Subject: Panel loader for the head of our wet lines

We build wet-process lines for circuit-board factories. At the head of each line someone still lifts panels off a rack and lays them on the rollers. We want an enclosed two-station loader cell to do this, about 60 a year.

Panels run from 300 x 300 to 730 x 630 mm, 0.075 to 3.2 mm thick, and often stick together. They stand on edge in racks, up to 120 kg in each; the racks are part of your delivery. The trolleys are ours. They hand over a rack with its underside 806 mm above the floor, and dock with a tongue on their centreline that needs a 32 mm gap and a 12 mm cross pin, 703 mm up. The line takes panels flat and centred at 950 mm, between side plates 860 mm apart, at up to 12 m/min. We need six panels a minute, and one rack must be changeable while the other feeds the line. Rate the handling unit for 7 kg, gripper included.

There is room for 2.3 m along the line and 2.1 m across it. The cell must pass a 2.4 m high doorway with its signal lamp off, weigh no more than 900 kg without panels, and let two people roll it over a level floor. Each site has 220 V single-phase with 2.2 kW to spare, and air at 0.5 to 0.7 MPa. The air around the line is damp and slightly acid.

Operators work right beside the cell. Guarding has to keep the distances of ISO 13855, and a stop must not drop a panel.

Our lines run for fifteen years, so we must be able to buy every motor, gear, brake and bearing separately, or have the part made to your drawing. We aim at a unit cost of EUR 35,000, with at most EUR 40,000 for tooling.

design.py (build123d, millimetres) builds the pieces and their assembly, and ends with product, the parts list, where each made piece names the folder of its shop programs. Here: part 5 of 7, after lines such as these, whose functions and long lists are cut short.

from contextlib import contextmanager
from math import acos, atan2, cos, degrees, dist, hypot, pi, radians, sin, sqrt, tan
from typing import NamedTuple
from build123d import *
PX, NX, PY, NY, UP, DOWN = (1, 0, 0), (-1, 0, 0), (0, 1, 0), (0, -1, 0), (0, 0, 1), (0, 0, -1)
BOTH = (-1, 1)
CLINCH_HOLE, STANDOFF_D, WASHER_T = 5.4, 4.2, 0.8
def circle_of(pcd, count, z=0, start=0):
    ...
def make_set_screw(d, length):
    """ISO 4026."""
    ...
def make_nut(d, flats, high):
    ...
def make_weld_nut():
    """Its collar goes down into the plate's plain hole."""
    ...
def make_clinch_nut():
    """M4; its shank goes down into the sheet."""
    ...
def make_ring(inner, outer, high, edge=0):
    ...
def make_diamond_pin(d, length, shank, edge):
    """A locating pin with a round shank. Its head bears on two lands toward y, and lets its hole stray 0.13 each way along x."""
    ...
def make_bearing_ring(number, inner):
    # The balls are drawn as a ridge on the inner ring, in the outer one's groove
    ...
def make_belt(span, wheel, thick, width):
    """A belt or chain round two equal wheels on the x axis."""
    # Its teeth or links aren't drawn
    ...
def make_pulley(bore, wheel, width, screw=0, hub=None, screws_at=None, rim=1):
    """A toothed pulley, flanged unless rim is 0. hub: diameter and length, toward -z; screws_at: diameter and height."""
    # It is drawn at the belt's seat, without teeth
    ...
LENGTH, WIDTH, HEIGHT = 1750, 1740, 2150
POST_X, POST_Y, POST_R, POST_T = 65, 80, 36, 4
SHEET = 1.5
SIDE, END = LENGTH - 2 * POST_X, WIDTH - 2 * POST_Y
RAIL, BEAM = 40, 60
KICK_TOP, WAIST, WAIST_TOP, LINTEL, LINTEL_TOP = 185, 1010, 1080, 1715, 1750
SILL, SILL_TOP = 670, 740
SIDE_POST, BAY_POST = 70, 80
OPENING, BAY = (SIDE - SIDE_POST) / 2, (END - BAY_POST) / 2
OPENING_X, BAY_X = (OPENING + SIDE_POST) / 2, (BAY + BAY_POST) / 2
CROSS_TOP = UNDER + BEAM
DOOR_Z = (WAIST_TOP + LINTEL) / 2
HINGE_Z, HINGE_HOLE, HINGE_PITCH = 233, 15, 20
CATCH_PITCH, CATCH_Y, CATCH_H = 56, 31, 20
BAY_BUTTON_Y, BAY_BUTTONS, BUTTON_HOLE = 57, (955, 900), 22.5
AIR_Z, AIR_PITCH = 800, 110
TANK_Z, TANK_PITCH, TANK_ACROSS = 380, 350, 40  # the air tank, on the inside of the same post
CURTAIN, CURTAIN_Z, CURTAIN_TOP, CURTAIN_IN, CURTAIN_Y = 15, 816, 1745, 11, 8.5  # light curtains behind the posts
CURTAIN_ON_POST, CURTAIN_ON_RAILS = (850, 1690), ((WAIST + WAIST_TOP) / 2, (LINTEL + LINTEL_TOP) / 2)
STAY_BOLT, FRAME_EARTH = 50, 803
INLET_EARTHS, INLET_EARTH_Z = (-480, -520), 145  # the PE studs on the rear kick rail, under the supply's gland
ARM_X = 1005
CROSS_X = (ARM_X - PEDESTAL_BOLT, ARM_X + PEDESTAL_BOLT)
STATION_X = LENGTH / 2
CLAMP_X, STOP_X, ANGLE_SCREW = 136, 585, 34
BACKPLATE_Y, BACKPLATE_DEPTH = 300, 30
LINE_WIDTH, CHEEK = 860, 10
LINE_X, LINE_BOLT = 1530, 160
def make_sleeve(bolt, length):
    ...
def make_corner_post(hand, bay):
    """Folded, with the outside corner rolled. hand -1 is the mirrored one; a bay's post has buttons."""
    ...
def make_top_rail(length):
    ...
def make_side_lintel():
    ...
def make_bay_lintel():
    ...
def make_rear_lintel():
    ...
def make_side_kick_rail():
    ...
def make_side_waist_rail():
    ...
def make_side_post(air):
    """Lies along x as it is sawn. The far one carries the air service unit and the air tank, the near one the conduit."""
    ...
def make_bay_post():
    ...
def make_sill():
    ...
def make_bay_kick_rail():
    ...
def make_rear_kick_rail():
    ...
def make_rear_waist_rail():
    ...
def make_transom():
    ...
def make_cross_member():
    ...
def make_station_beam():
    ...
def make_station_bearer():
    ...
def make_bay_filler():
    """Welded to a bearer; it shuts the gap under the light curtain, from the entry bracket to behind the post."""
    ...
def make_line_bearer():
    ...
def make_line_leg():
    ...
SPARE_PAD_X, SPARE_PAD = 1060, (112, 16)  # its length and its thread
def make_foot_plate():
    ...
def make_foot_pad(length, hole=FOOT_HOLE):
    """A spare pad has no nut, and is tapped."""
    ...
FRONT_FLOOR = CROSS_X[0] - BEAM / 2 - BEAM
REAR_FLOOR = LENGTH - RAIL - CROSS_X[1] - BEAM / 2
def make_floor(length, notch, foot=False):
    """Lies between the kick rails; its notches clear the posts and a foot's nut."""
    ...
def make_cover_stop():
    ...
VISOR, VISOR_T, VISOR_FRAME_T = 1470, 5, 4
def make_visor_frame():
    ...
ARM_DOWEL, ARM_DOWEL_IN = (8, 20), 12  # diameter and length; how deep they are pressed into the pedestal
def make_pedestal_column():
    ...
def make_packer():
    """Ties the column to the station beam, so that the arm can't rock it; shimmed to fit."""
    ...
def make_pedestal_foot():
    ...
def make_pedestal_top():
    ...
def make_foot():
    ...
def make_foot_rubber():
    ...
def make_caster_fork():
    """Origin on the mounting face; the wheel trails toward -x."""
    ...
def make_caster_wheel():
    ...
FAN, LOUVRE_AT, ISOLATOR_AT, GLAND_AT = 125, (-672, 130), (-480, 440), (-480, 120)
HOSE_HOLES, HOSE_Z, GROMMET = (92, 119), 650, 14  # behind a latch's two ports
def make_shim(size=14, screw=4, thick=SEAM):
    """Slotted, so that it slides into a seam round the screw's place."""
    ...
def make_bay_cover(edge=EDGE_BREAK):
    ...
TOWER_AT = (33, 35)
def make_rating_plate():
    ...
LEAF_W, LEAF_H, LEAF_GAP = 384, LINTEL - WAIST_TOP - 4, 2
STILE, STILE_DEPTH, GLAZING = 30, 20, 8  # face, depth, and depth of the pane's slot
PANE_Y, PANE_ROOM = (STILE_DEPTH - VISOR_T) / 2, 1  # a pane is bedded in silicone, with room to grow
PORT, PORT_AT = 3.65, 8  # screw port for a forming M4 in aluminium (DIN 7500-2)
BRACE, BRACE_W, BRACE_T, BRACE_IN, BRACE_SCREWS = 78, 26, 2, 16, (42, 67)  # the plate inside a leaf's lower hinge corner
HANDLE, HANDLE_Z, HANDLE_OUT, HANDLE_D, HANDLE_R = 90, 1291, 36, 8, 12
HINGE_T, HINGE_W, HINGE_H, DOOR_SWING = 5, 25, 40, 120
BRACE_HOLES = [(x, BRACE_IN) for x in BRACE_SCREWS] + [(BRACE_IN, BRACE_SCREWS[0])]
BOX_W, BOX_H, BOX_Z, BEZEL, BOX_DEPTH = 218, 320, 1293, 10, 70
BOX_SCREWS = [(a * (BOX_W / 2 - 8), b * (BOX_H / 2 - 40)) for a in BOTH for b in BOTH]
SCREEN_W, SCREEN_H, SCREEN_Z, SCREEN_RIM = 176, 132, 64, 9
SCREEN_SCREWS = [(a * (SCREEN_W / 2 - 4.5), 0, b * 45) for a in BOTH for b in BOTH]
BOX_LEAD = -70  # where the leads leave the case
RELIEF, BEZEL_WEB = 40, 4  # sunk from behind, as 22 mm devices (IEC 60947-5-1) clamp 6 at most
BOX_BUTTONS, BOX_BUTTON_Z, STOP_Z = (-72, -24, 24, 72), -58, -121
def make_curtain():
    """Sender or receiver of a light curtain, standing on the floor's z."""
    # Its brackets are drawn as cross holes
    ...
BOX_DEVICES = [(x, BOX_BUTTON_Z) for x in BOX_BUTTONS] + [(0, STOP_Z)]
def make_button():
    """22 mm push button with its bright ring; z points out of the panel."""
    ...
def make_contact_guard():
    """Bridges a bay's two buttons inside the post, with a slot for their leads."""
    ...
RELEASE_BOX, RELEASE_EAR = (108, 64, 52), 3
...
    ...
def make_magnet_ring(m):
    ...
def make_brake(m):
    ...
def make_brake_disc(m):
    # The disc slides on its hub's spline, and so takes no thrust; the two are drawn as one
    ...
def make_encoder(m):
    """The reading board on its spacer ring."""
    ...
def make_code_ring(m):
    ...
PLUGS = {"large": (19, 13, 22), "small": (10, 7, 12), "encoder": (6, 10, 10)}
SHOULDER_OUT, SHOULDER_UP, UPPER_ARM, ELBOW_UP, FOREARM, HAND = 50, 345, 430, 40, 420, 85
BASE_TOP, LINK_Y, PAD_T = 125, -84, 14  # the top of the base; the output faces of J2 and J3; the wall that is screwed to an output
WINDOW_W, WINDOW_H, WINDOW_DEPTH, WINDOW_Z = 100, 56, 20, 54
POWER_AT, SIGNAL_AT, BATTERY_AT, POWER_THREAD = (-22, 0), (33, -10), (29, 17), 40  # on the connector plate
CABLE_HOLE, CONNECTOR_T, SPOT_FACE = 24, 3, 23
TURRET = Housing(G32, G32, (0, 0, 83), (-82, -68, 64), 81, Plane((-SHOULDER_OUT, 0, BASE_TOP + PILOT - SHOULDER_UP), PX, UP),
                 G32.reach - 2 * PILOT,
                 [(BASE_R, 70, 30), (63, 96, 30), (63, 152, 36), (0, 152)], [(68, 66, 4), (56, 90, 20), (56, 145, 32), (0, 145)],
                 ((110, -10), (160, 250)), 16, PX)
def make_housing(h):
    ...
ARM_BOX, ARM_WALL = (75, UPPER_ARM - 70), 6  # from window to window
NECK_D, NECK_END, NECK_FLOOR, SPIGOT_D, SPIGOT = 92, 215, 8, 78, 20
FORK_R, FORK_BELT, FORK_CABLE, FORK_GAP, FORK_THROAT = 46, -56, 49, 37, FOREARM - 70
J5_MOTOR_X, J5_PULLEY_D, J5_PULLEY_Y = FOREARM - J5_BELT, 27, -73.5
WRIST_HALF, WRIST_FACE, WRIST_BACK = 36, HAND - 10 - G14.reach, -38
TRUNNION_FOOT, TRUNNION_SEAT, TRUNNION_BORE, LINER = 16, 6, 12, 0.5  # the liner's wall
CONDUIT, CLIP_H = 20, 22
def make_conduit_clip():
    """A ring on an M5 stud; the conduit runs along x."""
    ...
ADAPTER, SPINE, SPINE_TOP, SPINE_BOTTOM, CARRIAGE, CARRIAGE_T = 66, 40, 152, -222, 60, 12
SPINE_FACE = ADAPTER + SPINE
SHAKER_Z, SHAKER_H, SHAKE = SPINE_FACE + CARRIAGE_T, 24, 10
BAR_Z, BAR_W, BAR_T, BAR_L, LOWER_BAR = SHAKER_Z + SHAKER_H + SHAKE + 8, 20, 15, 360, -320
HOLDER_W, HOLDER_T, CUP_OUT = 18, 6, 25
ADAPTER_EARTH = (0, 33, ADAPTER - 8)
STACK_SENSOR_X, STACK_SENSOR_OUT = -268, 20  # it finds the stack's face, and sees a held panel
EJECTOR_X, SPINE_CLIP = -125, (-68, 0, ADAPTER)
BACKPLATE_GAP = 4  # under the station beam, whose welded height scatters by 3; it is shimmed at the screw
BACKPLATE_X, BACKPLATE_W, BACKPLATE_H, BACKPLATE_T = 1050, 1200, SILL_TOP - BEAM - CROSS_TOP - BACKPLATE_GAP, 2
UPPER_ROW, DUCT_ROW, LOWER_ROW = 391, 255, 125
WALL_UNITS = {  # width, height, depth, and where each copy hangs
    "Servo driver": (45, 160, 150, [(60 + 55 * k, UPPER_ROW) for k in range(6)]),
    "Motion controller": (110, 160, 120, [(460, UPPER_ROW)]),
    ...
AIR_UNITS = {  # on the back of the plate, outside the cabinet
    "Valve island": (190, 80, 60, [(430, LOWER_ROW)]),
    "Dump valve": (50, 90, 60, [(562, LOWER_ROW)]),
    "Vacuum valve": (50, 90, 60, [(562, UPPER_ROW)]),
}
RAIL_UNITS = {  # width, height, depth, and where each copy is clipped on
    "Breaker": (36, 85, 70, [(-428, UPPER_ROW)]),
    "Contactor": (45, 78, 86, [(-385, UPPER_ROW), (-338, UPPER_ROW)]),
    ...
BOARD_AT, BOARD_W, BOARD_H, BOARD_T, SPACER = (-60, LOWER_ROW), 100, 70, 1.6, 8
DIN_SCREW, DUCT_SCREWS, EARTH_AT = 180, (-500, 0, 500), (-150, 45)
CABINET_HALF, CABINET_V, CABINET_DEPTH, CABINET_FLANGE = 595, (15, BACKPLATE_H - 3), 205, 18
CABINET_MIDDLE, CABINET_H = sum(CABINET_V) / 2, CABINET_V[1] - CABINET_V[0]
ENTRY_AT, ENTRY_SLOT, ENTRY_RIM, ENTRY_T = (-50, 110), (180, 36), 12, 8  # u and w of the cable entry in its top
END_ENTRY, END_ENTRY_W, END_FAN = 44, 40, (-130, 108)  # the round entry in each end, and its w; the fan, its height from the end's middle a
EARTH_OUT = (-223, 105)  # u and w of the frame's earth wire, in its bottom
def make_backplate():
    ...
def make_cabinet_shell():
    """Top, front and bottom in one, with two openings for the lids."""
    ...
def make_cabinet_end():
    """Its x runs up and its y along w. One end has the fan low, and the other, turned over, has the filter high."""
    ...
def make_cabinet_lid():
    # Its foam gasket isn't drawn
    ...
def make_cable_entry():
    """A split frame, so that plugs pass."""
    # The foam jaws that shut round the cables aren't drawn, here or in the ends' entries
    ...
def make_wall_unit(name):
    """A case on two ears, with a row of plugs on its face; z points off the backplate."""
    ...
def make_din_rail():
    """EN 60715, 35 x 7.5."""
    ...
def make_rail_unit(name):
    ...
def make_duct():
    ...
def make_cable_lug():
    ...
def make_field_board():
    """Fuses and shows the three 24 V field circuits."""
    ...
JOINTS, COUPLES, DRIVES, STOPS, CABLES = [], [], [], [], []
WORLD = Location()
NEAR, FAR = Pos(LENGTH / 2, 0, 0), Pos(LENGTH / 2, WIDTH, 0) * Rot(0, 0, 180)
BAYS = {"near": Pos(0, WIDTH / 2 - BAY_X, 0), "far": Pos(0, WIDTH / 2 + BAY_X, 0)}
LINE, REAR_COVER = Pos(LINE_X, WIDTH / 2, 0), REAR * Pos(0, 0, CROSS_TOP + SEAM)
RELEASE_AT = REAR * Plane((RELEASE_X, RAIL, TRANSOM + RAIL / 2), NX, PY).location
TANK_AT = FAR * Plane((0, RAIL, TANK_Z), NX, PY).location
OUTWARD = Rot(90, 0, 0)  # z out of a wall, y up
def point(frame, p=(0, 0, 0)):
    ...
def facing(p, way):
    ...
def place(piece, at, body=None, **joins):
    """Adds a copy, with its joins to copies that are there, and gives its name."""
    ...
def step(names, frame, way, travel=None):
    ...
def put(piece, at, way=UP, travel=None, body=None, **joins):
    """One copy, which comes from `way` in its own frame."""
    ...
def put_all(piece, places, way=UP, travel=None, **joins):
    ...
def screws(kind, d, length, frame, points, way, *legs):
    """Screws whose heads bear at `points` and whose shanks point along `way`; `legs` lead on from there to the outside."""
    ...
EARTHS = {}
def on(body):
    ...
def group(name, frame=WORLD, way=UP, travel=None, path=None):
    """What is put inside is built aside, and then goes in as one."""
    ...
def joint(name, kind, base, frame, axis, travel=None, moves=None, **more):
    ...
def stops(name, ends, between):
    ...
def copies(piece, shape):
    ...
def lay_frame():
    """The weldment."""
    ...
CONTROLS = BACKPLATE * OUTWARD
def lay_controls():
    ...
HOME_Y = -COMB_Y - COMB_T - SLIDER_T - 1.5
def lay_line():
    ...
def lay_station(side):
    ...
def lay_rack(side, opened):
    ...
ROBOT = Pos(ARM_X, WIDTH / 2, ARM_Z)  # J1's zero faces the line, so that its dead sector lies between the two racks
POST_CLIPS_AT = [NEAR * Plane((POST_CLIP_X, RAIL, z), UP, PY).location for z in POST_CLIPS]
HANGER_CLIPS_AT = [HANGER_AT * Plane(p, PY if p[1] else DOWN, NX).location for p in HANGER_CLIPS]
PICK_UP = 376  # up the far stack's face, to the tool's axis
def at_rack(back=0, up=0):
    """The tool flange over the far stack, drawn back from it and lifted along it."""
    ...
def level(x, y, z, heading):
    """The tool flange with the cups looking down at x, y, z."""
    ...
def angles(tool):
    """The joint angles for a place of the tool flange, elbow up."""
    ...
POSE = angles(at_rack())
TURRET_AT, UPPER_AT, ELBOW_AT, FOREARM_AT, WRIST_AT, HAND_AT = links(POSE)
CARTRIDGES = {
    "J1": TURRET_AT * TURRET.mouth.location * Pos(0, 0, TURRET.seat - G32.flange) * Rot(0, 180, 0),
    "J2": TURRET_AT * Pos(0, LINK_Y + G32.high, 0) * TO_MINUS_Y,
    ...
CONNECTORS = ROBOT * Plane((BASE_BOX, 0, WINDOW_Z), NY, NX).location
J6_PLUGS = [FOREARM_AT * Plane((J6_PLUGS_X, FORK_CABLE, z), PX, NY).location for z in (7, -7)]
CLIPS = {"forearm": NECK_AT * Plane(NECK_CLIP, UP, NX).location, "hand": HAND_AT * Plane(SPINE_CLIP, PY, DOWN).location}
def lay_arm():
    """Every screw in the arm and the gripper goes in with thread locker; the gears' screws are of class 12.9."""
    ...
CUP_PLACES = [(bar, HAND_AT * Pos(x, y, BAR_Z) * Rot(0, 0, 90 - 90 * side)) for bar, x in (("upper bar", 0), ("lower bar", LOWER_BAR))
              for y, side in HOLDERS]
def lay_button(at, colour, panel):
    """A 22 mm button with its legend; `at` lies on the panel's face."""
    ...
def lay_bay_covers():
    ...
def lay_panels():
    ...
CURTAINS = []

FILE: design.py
def lay_curtains():
    """A light curtain across each bay, hidden behind its posts."""
    for s in BOTH:
        middle = Pos(BEAM + CURTAIN / 2, WIDTH / 2 + s * CURTAIN_Y, 0)
        put("Light curtain", middle, PX)
        screws("Cap", 4, 20, middle, [(CURTAIN / 2, 0, z) for z in CURTAIN_ON_POST], NX)
        corner = Pos(POST_X + CURTAIN_IN, WIDTH / 2 + s * (WIDTH / 2 - RAIL - CURTAIN / 2), 0)
        put("Light curtain", corner, PX)
        screws("Cap", 4, 20, corner, [(0, -s * CURTAIN / 2, z) for z in CURTAIN_ON_RAILS], (0, s, 0))
        CURTAINS.extend((middle, corner))


DOORS = {}


def lay_doors():
    for side, wall in (("near", NEAR), ("far", FAR)):
        posts = [f"{side.capitalize()} {k} post-1" for k in ("bay", "side", "side", "rear")][:: 1 if side == "near" else -1]
        for s in BOTH:
            catch = wall * Pos(s * OPENING_X, CATCH_Y, LINTEL)
            switch = put("Door switch", catch, DOWN)
            screws("Cap", 4, 25, catch, [(a * CATCH_PITCH / 2, 0, -CATCH_H) for a in BOTH], UP)
            for hand in BOTH:  # the side of the hinges
                number = s + 2 + (hand + 1) // 2
                name = f"{side} door {number}"
                edge = wall * Pos(s * OPENING_X + hand * OPENING / 2, 0, DOOR_Z)
                leaf = DOORS[name] = edge * Pos(-hand * (LEAF_GAP + LEAF_W / 2), 0, 0)
                box = name == "near door 2"
                with on(name), group(name, wall, NY):
                    stile = put("Hinge stile", leaf * Rot(0, 90 * hand, 0) * Pos(0, 0, LEAF_W / 2))
                    pane = put("Operator pane" if box else "Door pane", leaf * Pos(0, PANE_Y, 0), (-hand, 0, 0), glue=stile)
                    put("Left handle stile" if hand > 0 else "Right handle stile", leaf * Rot(0, -90 * hand, 0) * Pos(0, 0, LEAF_W / 2),
                        glue=pane)
                    for turn in (180, 0):
                        bar = leaf * Rot(0, turn, 0) * Pos(0, 0, LEAF_H / 2)
                        top = put("Door rail", bar, glue=pane)
                        put_all("Forming screw", [bar * Pos(a * (LEAF_W / 2 - PORT_AT), STILE_DEPTH / 2, 0) for a in BOTH], travel=30)
                    corner = leaf * Pos(hand * LEAF_W / 2, STILE_DEPTH + BRACE_T / 2, -LEAF_H / 2)
                    step([place("Corner brace", corner * Rot(0, 0, 90 + 90 * hand))], wall, PY)
                    screws("Button", 4, 8, corner, [(-hand * x, BRACE_T / 2, z) for x, z in BRACE_HOLES], NY)
                    magnet = put("Door magnet", leaf * Pos(hand * (18 - LEAF_W / 2), STILE_DEPTH, LEAF_H / 2 - 11), PY, glue=top)
                    handle = leaf * Plane((hand * (STILE - LEAF_W) / 2, 0, HANDLE_Z - DOOR_Z), UP, NY).location
                    put("Door handle", handle)
                    screws("Button", 4, 30, handle, [(a * HANDLE / 2, 0, -STILE_DEPTH) for a in BOTH], UP)
                    if box:
                        lay_operator_box(leaf * Pos(0, PANE_Y - BEZEL, BOX_Z - DOOR_Z))
                for a in BOTH:
                    hinge = edge * Pos(-hand, -HINGE_T, a * HINGE_Z) * Rot(0, 90 + 90 * hand, 0)
                    pair = step([place("Hinge frame leaf", hinge), place("Hinge door leaf", hinge, name)], wall, NY)
                    holes = [(HINGE_HOLE, 0, b * HINGE_PITCH / 2) for b in BOTH]
                    screws("Sunk", 4, 12, hinge, [(-x, y, z) for x, y, z in holes], PY)
                    with on(name):
                        screws("Sunk", 4, 12, hinge, holes, PY)
                joint(name, "hinge", "frame", hinge, DOWN, [0, DOOR_SWING])
                stops(name, [0, DOOR_SWING], [(magnet, switch), (pair[1], posts[number - 1])])


def lay_operator_box(at):
    face = at * OUTWARD
    screen = at * Pos(0, 0, SCREEN_Z)
    put("Bezel", at, NY)
    step([place("Screen", screen), place("Screen glass", screen)], screen, NY)
    screws("Cap", 3, 14, screen * Pos(0, BEZEL, 0), SCREEN_SCREWS, NY)
    for x, colour in zip(BOX_BUTTONS, ("Green", "Red", "Amber", "White")):
        lay_button(face * Pos(x, BOX_BUTTON_Z, 0), colour, BEZEL_WEB)
    stop = face * Pos(0, STOP_Z, 0)
    put("Stop guard", stop)
    put("Stop body", stop)
    put("Stop knob", stop)
    put("Lock nut M22", stop * facing((0, 0, -BEZEL_WEB), DOWN))
    case = at * Pos(0, BEZEL + VISOR_T, 0)
    put("Operator case", case, PY, 80)
    put("Grommet", case * facing((BOX_W / 2 - 17, BOX_DEPTH / 2, BOX_LEAD), PX))
    put_all("Washer M4", [case * facing((u, SHEET, v), PY) for u, v in BOX_SCREWS])
    screws("Button", 4, 12, case, [(u, SHEET + WASHER_T, v) for u, v in BOX_SCREWS], NY)


def lay_out():
    lay_frame()
    lay_bay_covers()
    lay_curtains()
    lay_controls()
    lay_line()
    opened = {side: lay_station(side) for side in BAYS}
    lay_arm()
    for side in BAYS:
        lay_rack(side, opened[side])
    lay_panels()
    lay_doors()


# ---------------------------------------------------------------- cables and hoses

SHEATH, MAINS, EARTH, SIGNAL = "black rubber", "#e0701c rubber", "#7fae2a rubber", "#70757a rubber"
HOSE, TUBE = "#2f6fd0 plastic", "#dfe6ea plastic"
TRUNK_Z, DROP_Y = SILL_TOP + 10, BACKPLATE_Y - ENTRY_AT[1]  # field cables lie on the station beam and drop through the cabinet's top
HOSE_Y = BACKPLATE_Y + 95  # hoses run to the valves behind the backplate
FIELD = []


def via(frame, *points, body="frame"):
    return [(body, Vector(point(frame, p))) for p in points]


def cable(d, finish, corners, bend=None):
    """A cable along these corners, which are rounded; two bends that are close share the leg between them."""
    corners = [c for c, before in zip(corners, [None, *corners]) if not before or (c[1] - before[1]).length > 0.01]
    legs = [b - a for (_, a), (_, b) in zip(corners, corners[1:])]
    cuts = [0, *((bend or 4 * d) * tan(radians(a.get_angle(b)) / 2) for a, b in zip(legs, legs[1:])), 0]
    shares = [leg.length / max(leg.length, a + b) for leg, a, b in zip(legs, cuts, cuts[1:])]
    stations = [(*corners[0], legs[0].normalized())]
    for k, (body, corner) in enumerate(corners[1:-1]):
        cut = cuts[k + 1] * min(shares[k : k + 2])
        for way, s in ((legs[k].normalized(), -1), (legs[k + 1].normalized(), 1)):
            if (corner + way * s * cut - stations[-1][1]).length > 0.5:
                stations.append((body, corner + way * s * cut, way))
    if (corners[-1][1] - stations[-1][1]).length < 0.5:
        stations.pop()
    stations.append((*corners[-1], legs[-1].normalized()))
    CABLES.append({"d": d, "finish": finish, "through": [[body, [round(v, 2) for v in at], [round(v, 3) for v in way]]
                                                         for body, at, way in stations]})


def beside(corners, radius, angle):
    """The way of one lead in a bundle whose middle follows these corners."""
    ways = [(b - a).normalized() for (_, a), (_, b) in zip(corners, corners[1:])]
    first = ways[0].cross(Vector(PX if abs(ways[0].Z) > 0.9 else UP)).normalized()
    offset = (first * cos(radians(angle)) + ways[0].cross(first) * sin(radians(angle))) * radius
    lead = [(corners[0][0], corners[0][1] + offset)]
    for (body, corner), inward, outward in zip(corners[1:], ways, ways[1:] + ways[-1:]):
        offset -= inward * (offset.dot(inward + outward) / inward.dot(inward + outward))
        lead.append((body, corner + offset))
        offset -= outward * offset.dot(outward)
    return lead


def socket(unit, copy=0, row=0, aside=0):
    """A plug of a unit on the backplate."""
    if unit == "Field board":
        return (BOARD_AT[0] + aside, BOARD_AT[1] + row * 22, SPACER + BOARD_T + 10)
    _, height, depth, places = {**WALL_UNITS, **RAIL_UNITS, **AIR_UNITS}[unit]
    return (places[copy][0] + aside, places[copy][1] + row * 0.27 * height, -BACKPLATE_T - depth if unit in AIR_UNITS else depth)


def lane():
    """The next cable's place in the duct."""
    return DUCT_ROW + len(CABLES) % 5 * 5.5 - 11, 12 + len(CABLES) // 5 % 6 * 6


def to_duct(u, v, w, d=7, place_in_duct=None):
    row, deep = place_in_duct or lane()
    out = max(w + 6.5 * d, 90)
    return via(CONTROLS, (u, v, w), (u, v, out), (u, row, out), (u, row, deep))


def by_end(s, plug, d=4):
    """In by the round entry in one end of the cabinet, and along the duct to a plug."""
    a, b, _ = circle_of(20, 9)[len(CABLES) % 9]
    row, deep = CABINET_MIDDLE - 2 + a, END_ENTRY_W + b
    return via(CONTROLS, (s * (CABINET_HALF + 45), row, deep)) + to_duct(*plug, d, (row, deep))[::-1]


def link(d, finish, one, other):
    if abs(one[0] - other[0]) < 8 * d:
        out = max(one[2], other[2]) + 45
        cable(d, finish, via(CONTROLS, one, (*one[:2], out), (*other[:2], out), other))
    else:
        cable(d, finish, to_duct(*one) + to_duct(*other)[::-1])

def field(d, finish, corners, plug):
    """From a device to a plug in the cabinet: down through the entry in its top, and along the duct."""
    FIELD.append(d)
    x, y, (row, deep) = STATION_X + 48 + len(FIELD) * 7 % 91, DROP_Y + 9 * (len(FIELD) // 13 % 3 - 1), lane()
    down = via(WORLD, (x, y, corners[-1][1].Z), (x, y, CROSS_TOP + row), (x, BACKPLATE_Y - deep, CROSS_TOP + row))
    cable(d, finish, corners + down + to_duct(*plug, d)[::-1])


def from_valve(u, v, w, d, z):
    """From a port behind the backplate up to the height z."""
    out = w - 4 * d - (2 * LOWER_ROW - v) / 5 * (v < DUCT_ROW)
    return via(CONTROLS, (u, v, w), (u, v, out), (u, z - CROSS_TOP, out))


def hose(d, finish, corners, port):
    FIELD.append(d)
    cable(d, finish, corners + from_valve(*port, d, corners[-1][1].Z)[::-1])


def on_beam(y, air=False):
    """Onto the station beam at y, and along it toward the cabinet or the valves."""
    x, z = STATION_X - 20 + len(FIELD) % 6 * 7, TRUNK_Z + len(FIELD) // 6 % 3 * 7
    if air:
        return via(WORLD, (x, y, z), *[(x, HOSE_Y + 150, z)] * (y > WIDTH / 2), (ARM_X, HOSE_Y, z))
    return via(WORLD, (x, y, z), *[(x, DROP_Y + 70, z)] * (y > DROP_Y + 110))


def wire_controls():
    inlet = REAR_COVER * OUTWARD
    (u, gland), (_, switch) = GLAND_AT, ISOLATOR_AT
    # The supply's sheath ends inside the gland: its live cores go to the isolator, and its earth core, with slack, to the frame's PE stud
    cable(11, SHEATH, via(inlet, (u, gland, 70), (u, gland, -50)))
    cable(7, MAINS, via(inlet, (u, gland + 1.5, -48), (u, gland + 1.5, -90), (u, switch - 4, -90), (u, switch - 4, -40)))
    cable(3.5, EARTH, via(inlet, (u, gland - 3.5, -48), (u, gland - 3.5, -190), (u, gland - 65, -190)) + to_lug("supply"))
    cable(7, MAINS, via(inlet, (u - 4, switch + 4, -40), (u - 4, switch + 4, -75)) + by_end(1, socket("Breaker", row=1), 7))
    link(7, MAINS, socket("Breaker", row=-1), socket("Mains filter", row=1))
    link(7, MAINS, socket("Mains filter", row=-1), socket("Terminal strip", aside=-60))
    link(7, MAINS, socket("Terminal strip", aside=-45), socket("Contactor", 0, 1))
    link(7, MAINS, socket("Contactor", 0, -1), socket("Contactor", 1, 1))
    link(7, MAINS, socket("Contactor", 1, -1), socket("Terminal strip", aside=-30))
    link(6, MAINS, socket("Terminal strip", aside=-15), socket("Power supply", row=-1))
    link(6, MAINS, socket("Contactor", 1, -1, -13), socket("Speed controller", row=1))
    cable(3.5, EARTH, via(CONTROLS, socket("Terminal strip", aside=68), (*socket("Terminal strip", aside=68)[:2], 75),
                          (EARTH_AT[0], EARTH_AT[1] + 55, 60),
                          (EARTH_AT[0], EARTH_AT[1] + 45, 3), (EARTH_AT[0], EARTH_AT[1] + 18, 3)))
    for k in range(6):
        link(6, MAINS, socket("Terminal strip", aside=12 + 8 * k), socket("Servo driver", k, 1))
        link(4, SIGNAL, socket("Motion controller", aside=9 * k - 22), socket("Servo driver", k, aside=6))
        link(3, SIGNAL, socket("Servo driver", k - 1) if k else socket("Contactor", 1, -1, 19), socket("Servo driver", k))  # brakes
        link(3, SIGNAL, socket("Servo driver", k - 1, 1, 8) if k else socket("Safety relay", row=-1, aside=12),
             socket("Servo driver", k, 1, -8))  # safe torque off
        link(6, MAINS, socket("Harness block", row=-1, aside=5 * k - 12), socket("Servo driver", k, -1, -6))
        link(4, SIGNAL, socket("Harness block", aside=5 * k - 12), socket("Servo driver", k, 0, -6))
    link(6, SIGNAL, socket("Power supply", row=1), socket("Field board", row=1, aside=-35))
    for aside, unit in ((-32, "PLC"), (-26, "Safety relay"), (-35, "Motion monitor"), (-3, "Motion controller")):
        link(4, SIGNAL, socket("Field board", row=-1, aside=aside), socket(unit, 0, 1, -5))
    for aside, pole in ((29, 13), (3, 19)):
        link(4, SIGNAL, socket("Field board", row=-1, aside=aside), socket("Contactor", 0, 1, pole))
        link(4, SIGNAL, socket("Contactor", 0, -1, pole), socket("Contactor", 1, 1, pole))
    for k in range(2):
        link(4, SIGNAL, socket("Contactor", 1, -1, 13), socket("Stepper driver", k, 1, -5))
        link(3, SIGNAL, socket("Safety relay", row=-1, aside=8 * k - 4), socket("Contactor", k))
    for k, (unit, copy) in enumerate((("Motion controller", 0), ("Stepper driver", 0), ("Stepper driver", 1), ("Speed controller", 0),
                                      ("Safety relay", 0))):
        link(4, SIGNAL, socket("PLC", row=1, aside=12 * k + 8), socket(unit, copy, -1 if unit == "Motion controller" else 0, 5))
    link(4, SIGNAL, socket("Harness block", aside=14), socket("Motion monitor"))
    link(3, SIGNAL, socket("Motion monitor", row=-1), socket("Safety relay", row=-1, aside=18))
    for aside, plug in ((-4, socket("Field board", row=-1)), (4, socket("Harness block", row=-1, aside=14))):
        x, y, z = point(RELEASE_AT, (0, -RELEASE_BOX[1] / 2, RELEASE_BOX[2] / 2 + aside))
        cable(4, SIGNAL, via(WORLD, (x, y, z), (x, y, SILL_TOP - 30), (x, BACKPLATE_Y - 40, SILL_TOP - 30)) + by_end(1, plug))
    row, deep = lane()
    u, v, w = CABINET_HALF + SHEET - 45, CABINET_MIDDLE + END_FAN[0] + 58, END_FAN[1]
    cable(4, SIGNAL, via(CONTROLS, (u, v, w), (u - 25, v, w), (u - 25, row, w), (u - 25, row, deep))
          + to_duct(*socket("Field board", row=-1, aside=-29))[::-1])

    over = SILL_TOP - 25
    for unit, aside, plug in (("Valve island", -40, socket("PLC", row=1, aside=68)), ("Valve island", -30, socket("Contactor", 1, -1, 19)),
                              ("Dump valve", -11, socket("Safety relay", row=-1, aside=-12)), ("Vacuum valve", -11, socket("PLC", aside=68))):
        field(4, SIGNAL, from_valve(*socket(unit, row=1, aside=aside), 4, over), plug)
    one, other = socket("Dump valve", row=-1), socket("Valve island", row=1, aside=40)
    cable(10, HOSE, via(CONTROLS, one, (*one[:2], one[2] - 42), (*other[:2], other[2] - 42), other))


def to_lug(name):
    return via(EARTHS[name], (0, 75, 45), (0, 50, 3), (0, 18, 3))


def wire_earth():
    """The terminal strip has its own wire from the inlet, and one to the frame; the pedestal and each cover that comes off have a strap to the frame."""
    (u, out), (_, v, w) = EARTH_OUT, socket("Terminal strip")
    under = CROSS_TOP - 20
    rise = via(EARTHS["inlet"], (0, CROSS_TOP + DUCT_ROW - INLET_EARTH_Z, 20), (0, 50, 20), (0, 35, 3), (0, 18, 3))
    cable(3.5, EARTH, rise[::-1] + by_end(1, socket("Terminal strip", aside=62), 3.5))
    cable(3.5, EARTH, via(CONTROLS, (u, v, w), (u, v, out), (u, -20, out)) + via(WORLD, (790, 100, under)) + to_lug("near frame 1")[1:])
    for side in BAYS:
        for k in (1, 2):
            lug = f"{side} frame {k}"
            cable(3.5, EARTH, to_lug(f"{side} cover {k}")[::-1] + via(EARTHS[lug], (0, 90, 45)) + to_lug(lug)[1:])
    round_lug = via(EARTHS["far frame 2"], (-90, 90, 45), (0, 90, 20))
    cable(3.5, EARTH, to_lug("rear cover")[::-1] + round_lug + to_lug("far frame 2")[1:])
    cable(3.5, EARTH, to_lug("pedestal")[::-1] + via(WORLD, (ARM_X, WIDTH / 2 - 260, under), (ARM_X, WIDTH / 2 - FRAME_EARTH, under))
          + to_lug("near frame 2")[1:])


def wire_operator_box():
    """Four leads, bound together where they leave the case: stop button, the other buttons, the screen's supply and its data."""
    door = "near door 2"
    box = DOORS[door] * Pos(BOX_W / 2 - 17, PANE_Y + VISOR_T + BOX_DEPTH / 2, BOX_Z - DOOR_Z + BOX_LEAD)
    face = -BOX_DEPTH / 2 - VISOR_T - BEZEL
    *buttons, stop = [(x + 17 - BOX_W / 2, face + 44, z - BOX_LEAD) for x, z in BOX_DEVICES]
    for (x, y, z), (next_x, _, _) in zip(buttons, buttons[1:]):
        cable(3, SIGNAL, via(box, (x + 4, y, z), (x + 4, y + 16, z), (next_x - 4, y + 16, z), (next_x - 4, y, z), body=door))
    screen = SCREEN_Z - BOX_LEAD - SCREEN_H / 2 + SCREEN_RIM + 0.5
    starts = [[(x - aside, y, z), (x - aside, y + 26, z)] for (x, y, z), aside in ((stop, 0), (buttons[0], 4))]
    starts += [[(x, face + 25, screen), (x, face + 25, screen - 25)] for x in (-41, -47)]
    plugs = (socket("Safety relay", row=1, aside=5), socket("PLC", aside=44), socket("Field board", row=-1, aside=-38), socket("PLC", aside=52))
    bight = ((-20, 52, WAIST), (-100, 52, WAIST - 60), (-20, 52, WAIST - 120))  # behind the side cover; the door draws on it as it opens
    bundle = via(box, (-44, 0, 0), (40, 0, 0), body=door) + via(NEAR, (-20, 75, WAIST_TOP + 70), *bight, (-20, 52, 860))
    for k, (start, plug) in enumerate(zip(starts, plugs)):
        field(4, SHEATH, via(box, *start, body=door) + beside(bundle, 2.9, 90 * k) + on_beam(130), plug)


def wire_cell():
    inputs = (socket("PLC", row=-1, aside=9 * k - 68) for k in range(16))
    valves = (socket("Valve island", row=k // 9 - 1, aside=k % 9 * 10 - 40) for k in range(18))
    x, y = TOWER_AT
    low = CROSS_TOP + DUCT_ROW
    cable(5, SIGNAL, via(WORLD, (x, y, HEIGHT + 60), (x, y, HEIGHT - 60), (48, 28, HEIGHT - 150), (48, 28, low + 90), (52, 60, low),
                         (150, 60, low)) + by_end(-1, next(inputs), 5))
    for y in (BAY_BUTTON_Y, WIDTH - BAY_BUTTON_Y):
        for x, z in zip((52, 36), BAY_BUTTONS):
            down = via(WORLD, (36, y, z - 9), (36, y, z - 22), (x, y, z - 42), (x, y, low), (x + 65, y, low),
                       (x + 65, BACKPLATE_Y - 30, low))
            cable(4, SIGNAL, down + by_end(-1, next(inputs)))
    for k, bar in enumerate(CURTAINS):
        x, y, _ = point(bar)
        y += 3 if y < WIDTH / 2 else -3
        drop = via(WORLD, (x, y, CURTAIN_Z), (x, y, low + 8), (120 + 5 * k, y, low + 8), (120 + 5 * k, BACKPLATE_Y - 30, low + 8))
        cable(4, SIGNAL, drop + by_end(-1, socket("Safety relay", row=1, aside=-9 - 4 * k)))
    for wall, y in ((NEAR, 130), (FAR, WIDTH - 130)):
        def from_switch(x, out, z):
            return via(wall, (x, CATCH_Y + 8, LINTEL - 11), (x, out, LINTEL - 11), (x / 2, 46, z))

        # A side's four read heads are in series: the first switch's outputs feed the second, and only that one's go to the relay
        cable(4, SIGNAL, from_switch(-OPENING_X, 58, LINTEL + 20) + from_switch(OPENING_X - 12, 58, LINTEL + 20)[::-1])
        switch = from_switch(OPENING_X, 70, LINTEL + 10) + via(wall, (6, 46, LINTEL + 10), (6, 46, 860))
        field(4, SIGNAL, switch + on_beam(y), socket("Safety relay", aside=4 if wall is NEAR else -4))
    wire_operator_box()
    cable(10, HOSE, via(FAR, (26, -50, AIR_Z), (90, -50, AIR_Z), (90, -50, AIR_Z - 110)))  # from the works' air line
    def from_tank(port, rise, out, top=TRUNK_Z + 20):
        """Up from the tank's manifold, beside the station beam."""
        return via(TANK_AT, (port, TANK_TOP, TANK_OUT), (port, TANK_TOP + rise, TANK_OUT), (out, TANK_TOP + rise, TANK_OUT),
                   (out, top - TANK_Z, TANK_OUT))

    supply, through, held = TANK_PORTS
    cable(10, HOSE, via(FAR, (0, -10, AIR_Z), (0, RAIL + TANK_OUT, AIR_Z)) + from_tank(supply, 40, 85, AIR_Z)[::-1])
    hose(6, HOSE, from_tank(held, 70, 55) + on_beam(WIDTH - 230, True), socket("Vacuum valve", row=1, aside=10))
    hose(10, HOSE, from_tank(through, 55, 70) + on_beam(WIDTH - 230, True), socket("Dump valve", row=1, aside=6))
    switch = via(TANK_AT, (TANK_SWITCH, TANK_TOP + 25, TANK_OUT), (TANK_SWITCH, TANK_TOP + 45, TANK_OUT), (-55, TANK_TOP + 45, TANK_OUT),
                 (-55, TRUNK_Z + 20 - TANK_Z, TANK_OUT))
    field(4, SIGNAL, switch + on_beam(WIDTH - 230), next(inputs))

    for bay in BAYS.values():
        def inward(y, air=True):
            z = SILL_TOP - 22
            rise = via(bay, (STOP_X - 120, y, z), (STATION_X - 110, y, z), (STATION_X - 60, y, TRUNK_Z + 10))
            return rise + on_beam(rise[-1][1].Y, air)

        z = SILL_TOP + BUFFER_Z
        field(4, SIGNAL, via(bay, (STOP_X + 52, 0, z), (STATION_X - 120, 0, z)) + on_beam(point(bay)[1]), next(inputs))
        for s in BOTH:
            for y in (s * CLAMP_Y - 8, s * CLAMP_Y + 8):
                hose(4, HOSE, via(bay, (CLAMP_X + ANGLE_T + 72, y, CLAMP_Z), (CLAMP_X + 130, y, CLAMP_Z)) + inward(y), next(valves))
        x, y = LATCH_AXIS - LATCH_PLATE_T, -HOSE_HOLES[0]
        for hole in HOSE_HOLES:
            hose(4, TUBE, via(bay, (x + 3.5, -hole, HOSE_Z), (140, -hole, HOSE_Z)) + inward(-hole), next(valves))
        field(2.4, SIGNAL, via(bay, (x - 14, y + 18, LATCH_Z - 33), (x - 14, y + 18, HOSE_Z), (-16, y + 3.6, HOSE_Z),
                               (140, y + 3.6, HOSE_Z)) + inward(y + 9, False), next(inputs))

    def under_line(*points):
        corners = via(LINE, *points)
        return corners + via(WORLD, (corners[-1][1].X, corners[-1][1].Y, SILL_TOP - 25))

    def from_line(*points):
        """Under the conveyor to the cabinet."""
        corners, x, z = under_line(*points), CROSS_X[1] + 45 + len(FIELD) % 5 * 8, SILL_TOP - 25
        return corners + via(WORLD, *[(x, y, z) for y in (corners[-1][1].Y, BACKPLATE_Y + 70)])

    x, z = GEARMOTOR_AT
    field(7, MAINS, from_line((x, LINE_WIDTH / 2 - 160, z), (x, LINE_WIDTH / 2 - 215, z)), socket("Speed controller", row=-1))
    field(5, SHEATH, from_line((0, -PULLEY_Y, TIE_Z - STEPPER_LENGTH)), socket("Stepper driver", 0, -1))
    field(4, SIGNAL, from_line((0, 0, TIE_TOP - 30)), next(inputs))
    field(4, SIGNAL, from_line((HOME_X, HOME_Y - 52, ROD_Z), (HOME_X, HOME_Y - 78, ROD_Z), (HOME_X, HOME_Y - 78, SILL_TOP - 25),
                               (-30, -420, SILL_TOP - 25)), next(inputs))
    x, z = LINE_EARTH
    field(3.5, EARTH, from_line((x + 18, -OUTSIDE - 3, z), (x + 45, -OUTSIDE - 3, z), (x + 70, -OUTSIDE - 40, z)),
          socket("Terminal strip", aside=56))
    under = ((BRIDGE_X, SHEET_SENSORS[0] - 52), (BRIDGE_X, TIE_TOP + 13), (120, TIE_TOP + 13))
    field(4, SIGNAL, from_line(*[(x, SENSOR_Y, z) for x, z in under]), next(inputs))
    over = [(BRIDGE_X, SENSOR_Y, SHEET_SENSORS[1] + 52), (BRIDGE_X, SENSOR_Y, BRIDGE_Z + 60), (BRIDGE_X, -OUTSIDE - 25, BRIDGE_Z + 8),
            (BRIDGE_X, -OUTSIDE - 25, 900), (100, -OUTSIDE - 25, 900)]
    field(4, SIGNAL, from_line(*over), next(inputs))
    x = TIE_X[-1] + LIFT_X - 12
    for z in (10, 25):
        hose(4, HOSE, under_line((x, -20, TIE_TOP + z), (130 - z, -20, TIE_TOP + z)), next(valves))
    return valves


MOTORS = {  # each motor, the link that carries it, and the diameter of its lead: three phases, earth and the brake's pair
    "J1": (BIG, "turret", 6), "J2": (BIG, "turret", 6), "J3": (MEDIUM, "elbow", 5),
    "J4": (SMALL, "elbow", 4), "J5": (SMALL, "forearm", 4), "J6": (SMALL, "wrist", 4),
}
ENCODER_LEAD = 2.8


def to_tag(name, body):
    return via(EARTHS[name], (0, TAG + 4, 1.5), (0, TAG, 1), body=body)


def wire_motor(axis):
    """The short leads from a motor's two connectors to its stator, earth tag, brake and encoder."""
    m, body, _ = MOTORS[axis]

    def at(*points):
        return via(CARTRIDGES[axis], *points, body=body)

    if axis == "J6":  # through the trunnion's liner; the phases and the earth are single, high-flex wires
        power, signal = (via(plug, (x, 0, -8), body="forearm") for plug, x in zip(J6_PLUGS, (PLUGS["small"][0] / 2, PLUGS["encoder"][0] / 2)))
        under, y = m.cap + WRIST_FACE + G14.flange, m.lead(0)[1]

        def trunnion(x, z):
            return via(WRIST_AT, (x, FORK_CABLE + 11, z), (x, WRIST_HALF - TRUNNION_SEAT, z), body="wrist")

        phases = trunnion(0, under - 0.5) + at((0, y + 6, m.cap - 4.5), (0, y, m.cap - 4.5), (0, y, m.windings[1]))
        for angle in (0, 120, 240):
            cable(1.2, MAINS, power + beside(phases, 0.7, angle))
        cable(1.2, EARTH, power + trunnion(1.4, under + 1.5) + at((2.2, y + 9.5, m.cap + 0.5), (3, y + 6, m.cap - 4), (14.5, 17.5, m.cap - 4))
              + to_tag(axis, body))
        cable(1.4, SIGNAL, power + trunnion(2.6, under - 0.8) + at((3.4, y + 0.6, m.cap - 3)))
        to_encoder = at((-3, y + 3.2, m.cap - 1.6), (-3, y + 3.2, m.tail + 6), (-3, y + 0.8, m.tail + 1))
        cable(2.2, SIGNAL, signal + trunnion(-2, under - 1.2) + to_encoder, 7)
        return
    back, rim = m.tail - GUIDE_PLATE, m.brake[0] / 2
    y, brake = m.lead(0)[1] + PLUGS[m.size][1] / 2, m.cap - m.brake[1] / 2
    cable(m.lead_hole - (1.9 if m is SMALL else 1.5), MAINS, at(m.lead(back), m.lead(m.windings[1])))
    cable(1.4, SIGNAL, at((4, y, back - 5), (4, rim + 9, back - 5), (4, rim + 9, brake), (4, sqrt(rim**2 - 4**2), brake)))
    cable(2.2, SIGNAL, at(m.signal(back), m.signal(m.tail)))
    x, y, _ = point(CARTRIDGES[axis].inverse() * EARTHS[axis], (0, TAG + 7, 0))
    past = Vector(x, y).normalized() * (rim + 8)
    cable(1.2 if m is SMALL else 1.8, EARTH, at((PLUGS[m.size][0] / 2, m.lead(0)[1], back - 5), (past.X, past.Y, back - 5),
                                                (past.X, past.Y, m.cap - 9)) + to_tag(axis, body))


def to_connector(axis, power):
    """The last stretch of a harness lead, into a motor's or an encoder's plug."""
    m, body, _ = MOTORS[axis]
    wide, deep, high = PLUGS[m.size if power else "encoder"]
    x, y, back = (m.lead if power else m.signal)(m.tail - GUIDE_PLATE)
    side, top, past = back - high + 3, back - high, []
    if axis in ("J5", "J6"):
        past = via(FOREARM_AT, (J5_MOTOR_X - 40, 37, 7 if power else -7), body="forearm")
    if axis == "J6":
        return past + via(J6_PLUGS[not power], (-46, 0, -8), (-wide / 2, 0, -8), body="forearm")
    if axis == "J4":
        ends = [(x, 65, side), (x, y + deep / 2, side)]
    elif axis == "J5" or not power:
        ends = [(x, y, top - 13), (x, y, top)]
    elif axis == "J2":
        ends = [(-62, y, side), (-wide / 2, y, side)]
    else:
        ends = [(0, y - deep / 2, side)]
    return past + via(CARTRIDGES[axis], *ends, body=body)


def wire_arm(valves):
    """Each motor and each encoder has a lead of its own, from the base's sockets through the hollow axes to its plug."""
    base = via(ROBOT, (-45, 0, WINDOW_Z), (0, 0, WINDOW_Z), (0, 0, BASE_TOP)) + via(TURRET_AT, (-SHOULDER_OUT, 0, -63), body="turret")
    upper = via(TURRET_AT, (-88, 32, -46), (-72, 84, -34), (0, 84, 0), body="turret")
    upper += via(UPPER_AT, (0, -122, 0), (ARM_BOX[0], -108, 0), (ARM_BOX[1] - 5, -108, 0), (UPPER_ARM, -122, 0), body="upper arm")
    upper += via(ELBOW_AT, (0, 65, 0), body="elbow")
    fore = via(ELBOW_AT, (28, 65, ELBOW_UP), (28, 0, ELBOW_UP), body="elbow") + via(FOREARM_AT, (NECK_END, 0, 0), body="forearm")
    for k, (axis, (_, _, d)) in enumerate(MOTORS.items()):
        wire_motor(axis)
        for power, at, radius in ((True, POWER_AT, 6.8), (False, SIGNAL_AT, 2.9)):
            turn = 0 if power else 1
            lead = beside(via(CONNECTORS, (*at, -7), (*at, -32)), radius, 60 * k) + beside(base, radius, 60 * k + 30 * turn)
            if k > 1:
                lead += beside(upper, 5.1, 90 * k + 45 * turn)
            elif k:
                lead += upper[:1] + ([] if power else via(TURRET_AT, (-72, 78, -20), body="turret"))
            if k > 3:
                lead += beside(fore, 2.7, 180 * k + 90 * turn)
            size, colour = (d, MAINS) if power else (ENCODER_LEAD, SIGNAL)
            cable(size, colour, lead + to_connector(axis, power), 3.2 * size)
    cable(3, SIGNAL, via(CONNECTORS, (BATTERY_AT[0] - 12, BATTERY_AT[1], -18), (BATTERY_AT[0] - 12, BATTERY_AT[1], -34),
                         (SIGNAL_AT[0] + 8, SIGNAL_AT[1], -34), (SIGNAL_AT[0] + 8, SIGNAL_AT[1], -7)))
    for d, finish, at, long, aside in ((16, MAINS, POWER_AT, 70, 7), (10, SIGNAL, SIGNAL_AT, 50, -8)):
        u, v, w = socket("Harness block", row=1, aside=aside)
        plug = via(CONNECTORS, (*at, CONNECTOR_T + long - 20), (*at, long + 65))
        x, y, z = plug[1][1].X, plug[1][1].Y, TRUNK_Z + 50
        cable(d, finish, plug + via(WORLD, (x, y, z), (x, HOSE_Y, z))
              + via(CONTROLS, (u, z - CROSS_TOP, ENTRY_AT[1]), (u, v, ENTRY_AT[1]), (u, v, w)))

    def through(clip, body="frame"):
        return via(clip, (-42, 0, CLIP_H), (42, 0, CLIP_H), body=body)

    # The conduit rises behind the near side post, crosses under the roof and drops on J1's axis; it turns freely in its clips
    start = through(POST_CLIPS_AT[0])[0]
    first, _, drop = HANGER_CLIPS_AT
    (x, y, _), (_, _, z) = start[1], point(first, (0, 0, CLIP_H))
    over = via(WORLD, (x, y, z - 280), (ARM_X, y, z - 130), (ARM_X, y, z), (ARM_X, WIDTH / 2, z)) + via(drop, (170, 0, CLIP_H))
    loop = via(ELBOW_AT, (-230, -10, 130), (-70, 45, 190), (70, 120, 180), (115, 100, 20), body="elbow")
    wrist = via(FOREARM_AT, (300, -95, 70), (430, -90, 170), body="forearm") + via(HAND_AT, (-135, -190, -10), body="hand")
    end = via(CLIPS["hand"], (-90, 0, CLIP_H), (9, 0, CLIP_H), body="hand")
    cable(CONDUIT, SHEATH, [start, *over, *loop, *through(CLIPS["forearm"], "forearm"), *wrist, *end], 90)
    # In the conduit: the ejectors' air, the span motor's lead, one lead for the vacuum switches and the stack sensor, two tubes for each shaker,
    # and the gripper's earth wire
    inside = [(6, HOSE, socket("Vacuum valve")), (5, SHEATH, socket("Stepper driver", 1, -1)), (4, SIGNAL, socket("PLC", aside=60))]
    inside += [(4, TUBE, next(valves)) for _ in range(4)] + [(2.4, EARTH, socket("Terminal strip", aside=6))]
    x, y, z = start[1]
    for (u, v, _), (d, finish, plug) in zip([(0, 0, 0), *circle_of(11, 7)], inside):
        air = finish in (HOSE, TUBE)
        down = via(WORLD, (x + u, y + v, z + 20), (x + u, y + v, z - 50)) + on_beam(130, air)
        (hose if air else field)(d, finish, down, plug)


TUBE_LOOPS = {"upper bar": 95, "lower bar": 45}  # the upper bar's tubes loop wider, with slack for the carriage's whole stroke


def wire_gripper():
    def hand(*points):
        return via(HAND_AT, *points, body="hand")

    x, z = SPINE_CLIP[0], ADAPTER - CLIP_H
    for k, (bar, holder) in enumerate(CUP_PLACES):
        u, y, _ = point(HAND_AT.inverse() * holder, (CUP_OUT, 0, 0))
        outlet = (EJECTOR_X + 7 * (k % 6) - 17.5, 10 if k > 5 else -10)
        loop = (u / 2 - 55, y * 0.5 + TUBE_LOOPS[bar] * (1 if y > 0 else -1), -8)
        cable(4, TUBE, hand((*outlet, ADAPTER - 29), (*outlet, -8), loop) + via(holder, (CUP_OUT, 0, -110), (CUP_OUT, 0, -24), body=bar),
              45)
    for s in BOTH:
        cable(4, TUBE, hand((x, 4, z + 4 * s), (x, 45, z + 4 * s), (x + 15, 45, z - 35), (x + 15, s * 10, z - 35), (x - 20, s * 10, z - 22),
                            (EJECTOR_X + 22, s * 10, z)))
        cable(2.5, SHEATH, hand((x + 4 * s, 4, z), (x + 4 * s, 42, z), (EJECTOR_X + 8 * s, 42, z + 8), (EJECTOR_X + 8 * s, 19, z + 8)))
        for body, at, out in (("carriage", 0, 130), ("hand", LOWER_BAR, 110)):
            port = via(HAND_AT, (at + 5 * s, 65, SHAKER_Z + 6), (at + 5 * s, 28, SHAKER_Z + 12), body=body)
            cable(4, TUBE, hand((x + 3 * s, 4, z + 3), (x + 3 * s, 70, z + 3), ((x + at) / 2, out, SPINE_FACE - 20)) + port, 30)
    cable(2.4, EARTH, hand((x, 4, z + 6), (x, ADAPTER_EARTH[1], z + 6)) + to_tag("gripper", "hand"))
    rear = SHAKER_Z + STACK_SENSOR_OUT - 52
    cable(3, SHEATH, hand((x, 4, z - 6), (x, 56, z - 6), (STACK_SENSOR_X + 30, 44, z), (STACK_SENSOR_X, 0, z), (STACK_SENSOR_X, 0, rear)))
    cable(8, SHEATH, hand((SPINE_TOP - 62, 0, z), (SPINE_TOP - 85, 0, z - 8), (45, -45, 8), (0, -62, 18), (x + 10, -45, z)), 30)


def lay_cables():
    wire_controls()
    wire_earth()
    wire_arm(wire_cell())
    wire_gripper()


def show():
    """The arm peels a panel off the far stack, carries it round, and lays it on the line, which centres it."""
    def to(tool, seconds, **more):
        q = angles(tool)
        return {"move": {**{name: round(q[name] - POSE[name], 2) for name in q}, **more}, "seconds": seconds}

    drop = (LINE_X - 40, WIDTH / 2 + PICK_UP - PANEL_H / 2)
    return [
        {"move": {"upper shaker": SHAKE}, "seconds": 0.25},
        {"move": {"upper shaker": 0}, "seconds": 0.25},
        to(at_rack(25, 20), 0.3),
        to(at_rack(120, 150), 0.7),
        to(level(680, 1330, 1230, 130), 0.9),
        to(level(1460, 1310, 1130, 80), 1.1),
        to(level(*drop, LINE_Z + 60, 90), 0.7, **{"panel stop": LIFT_STROKE}),
        to(level(*drop, LINE_Z + PANEL_T + 1, 90), 0.4),
        {"move": {"centring": COMB_Y - PANEL_H / 2 - 1}, "seconds": 0.9},
        {"move": {"centring": 0, "panel stop": 0, "conveyor": 360}, "seconds": 0.9},
    ]


S235, DC01, INOX, ALU, POM = "mild steel S235", "steel DC01", "stainless steel 304", "aluminium 6061-T6", "acetal (POM)"
PAINT, WHITE, GLASS = "#dedfd9 paint", "#eef0f0 paint", "clear #0a3cb4"
BLACK, SILVER, STEEL = "black anodised aluminium", "aluminium", "stainless steel"


def made(name, material, finish, **more):
    return {"folder": name.lower().replace(" ", "_"), "material": material, "finish": finish, **more}


def bought(what, finish, grams=None, **more):
    return {"bought": what, "finish": finish, **({"grams": grams} if grams else {}), **more}


if __name__ == "__main__":
    lay_out()
    lay_cables()
    assembly = Compound(children=[
        *copies("Near bay post", make_corner_post(1, True)),  # Near bay post
        *copies("Far bay post", make_corner_post(-1, True)),  # Far bay post
        *copies("Near rear post", make_corner_post(-1, False)),  # Near rear post
        *copies("Far rear post", make_corner_post(1, False)),  # Far rear post
        *copies("Side kick rail", make_side_kick_rail()),  # Side kick rail
        *copies("Side lintel", make_side_lintel()),  # Side lintel
        *copies("Side top rail", make_top_rail(SIDE)),  # Side top rail
        *copies("Near side post", make_side_post(False)),  # Near side post
        *copies("Side waist rail", make_side_waist_rail()),  # Side waist rail
        *copies("Cover stop", make_cover_stop()),  # Cover stop
        *copies("Far side post", make_side_post(True)),  # Far side post
        *copies("Bay lintel", make_bay_lintel()),  # Bay lintel
        *copies("End top rail", make_top_rail(END)),  # End top rail
        *copies("Bay post", make_bay_post()),  # Bay post
        *copies("Station beam", make_station_beam()),  # Station beam
        *copies("Beam sleeve", make_sleeve(10, BEAM)),  # Beam sleeve
        *copies("Sill", make_sill()),  # Sill
        *copies("Bay kick rail", make_bay_kick_rail()),  # Bay kick rail
        *copies("Visor frame", make_visor_frame()),  # Visor frame
        *copies("Latch plate", make_latch_plate()),  # Latch plate
        *copies("Station bearer", make_station_bearer()),  # Station bearer
        *copies("Bay filler", make_bay_filler()),  # Bay filler
        *copies("Rear kick rail", make_rear_kick_rail()),  # Rear kick rail
        *copies("Rear waist rail", make_rear_waist_rail()),  # Rear waist rail
        *copies("Transom", make_transom()),  # Transom
        *copies("Rear lintel", make_rear_lintel()),  # Rear lintel
        *copies("Cross member", make_cross_member()),  # Cross member
        *copies("Line leg", make_line_leg()),  # Line leg
        *copies("Line bearer", make_line_bearer()),  # Line bearer
        *copies("Bearer sleeve", make_sleeve(5, RAIL)),  # Bearer sleeve
        *copies("Front floor", make_floor(FRONT_FLOOR, POST_X - BEAM + 1)),  # Front floor
        *copies("Guide lug", make_guide_lug()),  # Guide lug
        *copies("Rear floor", make_floor(REAR_FLOOR, POST_X - RAIL + 1, True)),  # Rear floor
        *copies("Foot plate", make_foot_plate()),  # Foot plate
        *copies("Weld nut M16", make_weld_nut()),  # Weld nut M16
        *copies("Foot pad", make_foot_pad(BAY_POST)),  # Foot pad
        *copies("Spare pad", make_foot_pad(*SPARE_PAD)),  # Spare pad
        *copies("Foot", make_foot()),  # Foot
        *copies("Foot rubber", make_foot_rubber()),  # Foot rubber
        *copies("Caster fork", make_caster_fork()),  # Caster fork
        *copies("Caster wheel", make_caster_wheel()),  # Caster wheel
        *copies("Pedestal foot", make_pedestal_foot()),  # Pedestal foot
        *copies("Pedestal column", make_pedestal_column()),  # Pedestal column
        *copies("Pedestal top", make_pedestal_top()),  # Pedestal top
        *copies("Base dowel", make_ring(0, *ARM_DOWEL, 0.8)),  # Base dowel
        *copies("Base diamond pin", make_diamond_pin(*ARM_DOWEL, ARM_DOWEL_IN, 0.8)),  # Base diamond pin
        *copies("Nut M10", make_nut(10, 16, 8.4)),  # Nut M10
        *copies("Packer", make_packer()),  # Packer
        *copies("Conduit clip", make_conduit_clip()),  # Conduit clip
        *copies("Cable lug", make_cable_lug()),  # Cable lug
        *copies("Earth tag M2.5", make_earth_tag(2.5)),  # Earth tag M2.5
        *copies("Earth tag M3", make_earth_tag(3)),  # Earth tag M3
        *copies("Bay cover", make_bay_cover()),  # Bay cover

        *copies("Shim", make_shim()),  # Shim
        *copies("Backplate shim", make_shim(24, 6, BACKPLATE_GAP)),  # Backplate shim
        *copies("Grommet", make_grommet(SHEET)),  # Grommet
        *copies("Button", make_button()),  # Button
        *copies("Green cap", make_button_cap()),  # Green cap
        *copies("Legend", make_legend()),  # Legend
        *copies("Label", make_label()),  # Label
        *copies("Lock nut M22", make_nut(22, 26, 5)),  # Lock nut M22
        *copies("Black cap", make_button_cap()),  # Black cap
        *copies("Contact guard", make_contact_guard()),  # Contact guard
        *copies("Rating plate", make_rating_plate()),  # Rating plate
        *copies("Light curtain", make_curtain()),  # Light curtain
        *copies("Backplate", make_backplate()),  # Backplate
        *copies("Clinch nut", make_clinch_nut()),  # Clinch nut
        *copies("Standoff", make_ring(3, STANDOFF_D, SPACER + BACKPLATE_T)),  # Standoff
        *copies("Duct", make_duct()),  # Duct
        *copies("Servo driver", make_wall_unit("Servo driver")),  # Servo driver
        *copies("Motion controller", make_wall_unit("Motion controller")),  # Motion controller
        *copies("Mains filter", make_wall_unit("Mains filter")),  # Mains filter
        *copies("Stepper driver", make_wall_unit("Stepper driver")),  # Stepper driver
        *copies("Speed controller", make_wall_unit("Speed controller")),  # Speed controller
        *copies("Harness block", make_wall_unit("Harness block")),  # Harness block
        *copies("Valve island", make_wall_unit("Valve island")),  # Valve island
        *copies("Dump valve", make_wall_unit("Dump valve")),  # Dump valve
        *copies("Vacuum valve", make_wall_unit("Vacuum valve")),  # Vacuum valve
        *copies("DIN rail", make_din_rail()),  # DIN rail
        *copies("Breaker", make_rail_unit("Breaker")),  # Breaker
        *copies("Contactor", make_rail_unit("Contactor")),  # Contactor
        *copies("Safety relay", make_rail_unit("Safety relay")),  # Safety relay
        *copies("Motion monitor", make_rail_unit("Motion monitor")),  # Motion monitor
        *copies("Power supply", make_rail_unit("Power supply")),  # Power supply
        *copies("Terminal strip", make_rail_unit("Terminal strip")),  # Terminal strip
        *copies("PLC", make_rail_unit("PLC")),  # PLC
        *copies("Nut M5", make_nut(5, 8, 4.7)),  # Nut M5
        *copies("Field board", make_field_board()),  # Field board
        *copies("Cabinet shell", make_cabinet_shell()),  # Cabinet shell
        *copies("Cabinet end", make_cabinet_end()),  # Cabinet end
        *copies("Cabinet lid", make_cabinet_lid()),  # Cabinet lid
        *copies("Filter", make_fan(10)),  # Filter
        *copies("Round entry", make_grommet(SHEET, END_ENTRY)),  # Round entry
        *copies("Cable entry", make_cable_entry()),  # Cable entry
        *copies("Idle cheek", make_line_cheek(False)),  # Idle cheek
        *copies("Stop tie", make_tie("stop")),  # Stop tie
        *copies("Belt tie", make_tie("belt")),  # Belt tie
        *copies("Sensor tie", make_tie("sensor")),  # Sensor tie
        *copies("Stepper", make_stepper()),  # Stepper
        *copies("Stepper shaft", make_motor_shaft(8, 40, STEPPER_SHAFT)),  # Stepper shaft
        *copies("Centring pulley", make_pulley(8, PULLEY_D, 12, 4, PULLEY_HUB, PULLEY_GRIP)),  # Centring pulley
        *copies("Set screw M4x6", make_set_screw(4, 6)),  # Set screw M4x6
        *copies("Idler stud", make_idler_stud()),  # Idler stud
        *copies("Idler", make_pulley(8, PULLEY_D, 12)),  # Idler
        *copies("Nut M6", make_nut(6, 10, 5.2)),  # Nut M6
        *copies("Centring belt", make_belt(2 * PULLEY_Y, PULLEY_D, BELT_T, BELT_W)),  # Centring belt
        *copies("Photo switch", make_sensor()),  # Photo switch
        *copies("Thin nut M12x1", make_nut(12, 18, 6)),  # Thin nut M12x1
        *copies("Double sheet sensor", make_sensor()),  # Double sheet sensor
        *copies("Home sensor", make_sensor()),  # Home sensor
        *copies("Guide rod", make_guide_rod()),  # Guide rod
        *copies("Collar", make_ring(ROD_D, 32, 10, 0.5)),  # Collar
        *copies("Slider", make_slider()),  # Slider
        *copies("Linear bush", make_ring(ROD_D + 0.04, BUSH_D, BUSH_L, 0.5)),  # Linear bush
        *copies("Comb", make_comb()),  # Comb
        *copies("Belt clip", make_belt_clip()),  # Belt clip
        *copies("Nut M4", make_nut(4, 7, 3.2)),  # Nut M4
        *copies("Lift cylinder", make_lift_cylinder()),  # Lift cylinder
        *copies("Lift plate", make_lift_plate()),  # Lift plate
        *copies("Panel stop", make_panel_stop()),  # Panel stop
        *copies("Bearing 6001 outer", make_bearing_ring("6001", False)),  # Bearing 6001 outer
        *copies("Bearing 6001 inner", make_bearing_ring("6001", True)),  # Bearing 6001 inner
        *copies("Line shaft", make_line_shaft()),  # Line shaft
        *copies("Line wheel", make_line_wheel()),  # Line wheel
        *copies("Bearing collar", make_bearing_collar()),  # Bearing collar
        *copies("Drive cheek", make_line_cheek(True)),  # Drive cheek
        *copies("Gearmotor", make_gearmotor()),  # Gearmotor
        *copies("Gearmotor shaft", make_motor_shaft(SHAFT_D, 30, CHEEK + 29, SHAFT_FLAT)),  # Gearmotor shaft
        *copies("Sprocket", make_sprocket()),  # Sprocket
        *copies("Motor chain", make_belt(dist(GEARMOTOR_AT, (SHAFT_X[0], SHAFT_Z)), SPROCKET_D, 4.5, 7)),  # Motor chain
        *copies("Chain", make_belt(SHAFT_PITCH, SPROCKET_D, 4.5, 7)),  # Chain
        *copies("Chain guard", make_chain_guard()),  # Chain guard
        *copies("Sensor bridge", make_sensor_bridge()),  # Sensor bridge
        *copies("Entry bracket", make_entry_bracket()),  # Entry bracket
        *copies("Roller axle", make_roller_axle()),  # Roller axle
        *copies("Roller", make_roller()),  # Roller
        *copies("Roller bed", make_roller_bed()),  # Roller bed
        *copies("Clamp bar", make_clamp_bar()),  # Clamp bar
        *copies("Rack stop", make_rack_stop()),  # Rack stop
        *copies("Buffer", make_buffer()),  # Buffer
        *copies("Clamp cylinder", make_clamp_cylinder()),  # Clamp cylinder
        *copies("Clamp rod", make_clamp_rod()),  # Clamp rod
        *copies("Clamp arm", make_clamp_arm()),  # Clamp arm
        *copies("Latch fork", make_latch_fork()),  # Latch fork
        *copies("Latch cylinder", make_latch_cylinder()),  # Latch cylinder
        *copies("Latch pin", make_latch_pin()),  # Latch pin
        *copies("Reed switch", make_reed_switch()),  # Reed switch
        *copies("Guide", make_guide()),  # Guide
        *copies("Turret", make_housing(TURRET)),  # Turret
        *copies("Motor can 32", make_motor_can(G32)),  # Motor can 32
        *copies("Bearing 6806 outer", make_bearing_ring("6806", False)),  # Bearing 6806 outer
        *copies("Bearing 6806 inner", make_bearing_ring("6806", True)),  # Bearing 6806 inner
        *copies("Stator 85", make_stator(BIG)),  # Stator 85
        *copies("Rotor shaft large", make_rotor_shaft(MEDIUM)),  # Rotor shaft large
        *copies("Magnet ring 85", make_magnet_ring(BIG)),  # Magnet ring 85
        *copies("Motor cap 85", make_motor_cap(BIG)),  # Motor cap 85
        *copies("Lead sleeve large", make_lead_sleeve(MEDIUM)),  # Lead sleeve large
        *copies("Wave washer large", make_wave_washer(BIG)),  # Wave washer large
        *copies("Bore ring large", make_snap_ring(BIG, False)),  # Bore ring large
        *copies("Shaft ring large", make_snap_ring(BIG, True)),  # Shaft ring large
        *copies("Brake large", make_brake(MEDIUM)),  # Brake large
        *copies("Brake disc large", make_brake_disc(MEDIUM)),  # Brake disc large
        *copies("Encoder large", make_encoder(MEDIUM)),  # Encoder large
        *copies("Code ring large", make_code_ring(MEDIUM)),  # Code ring large
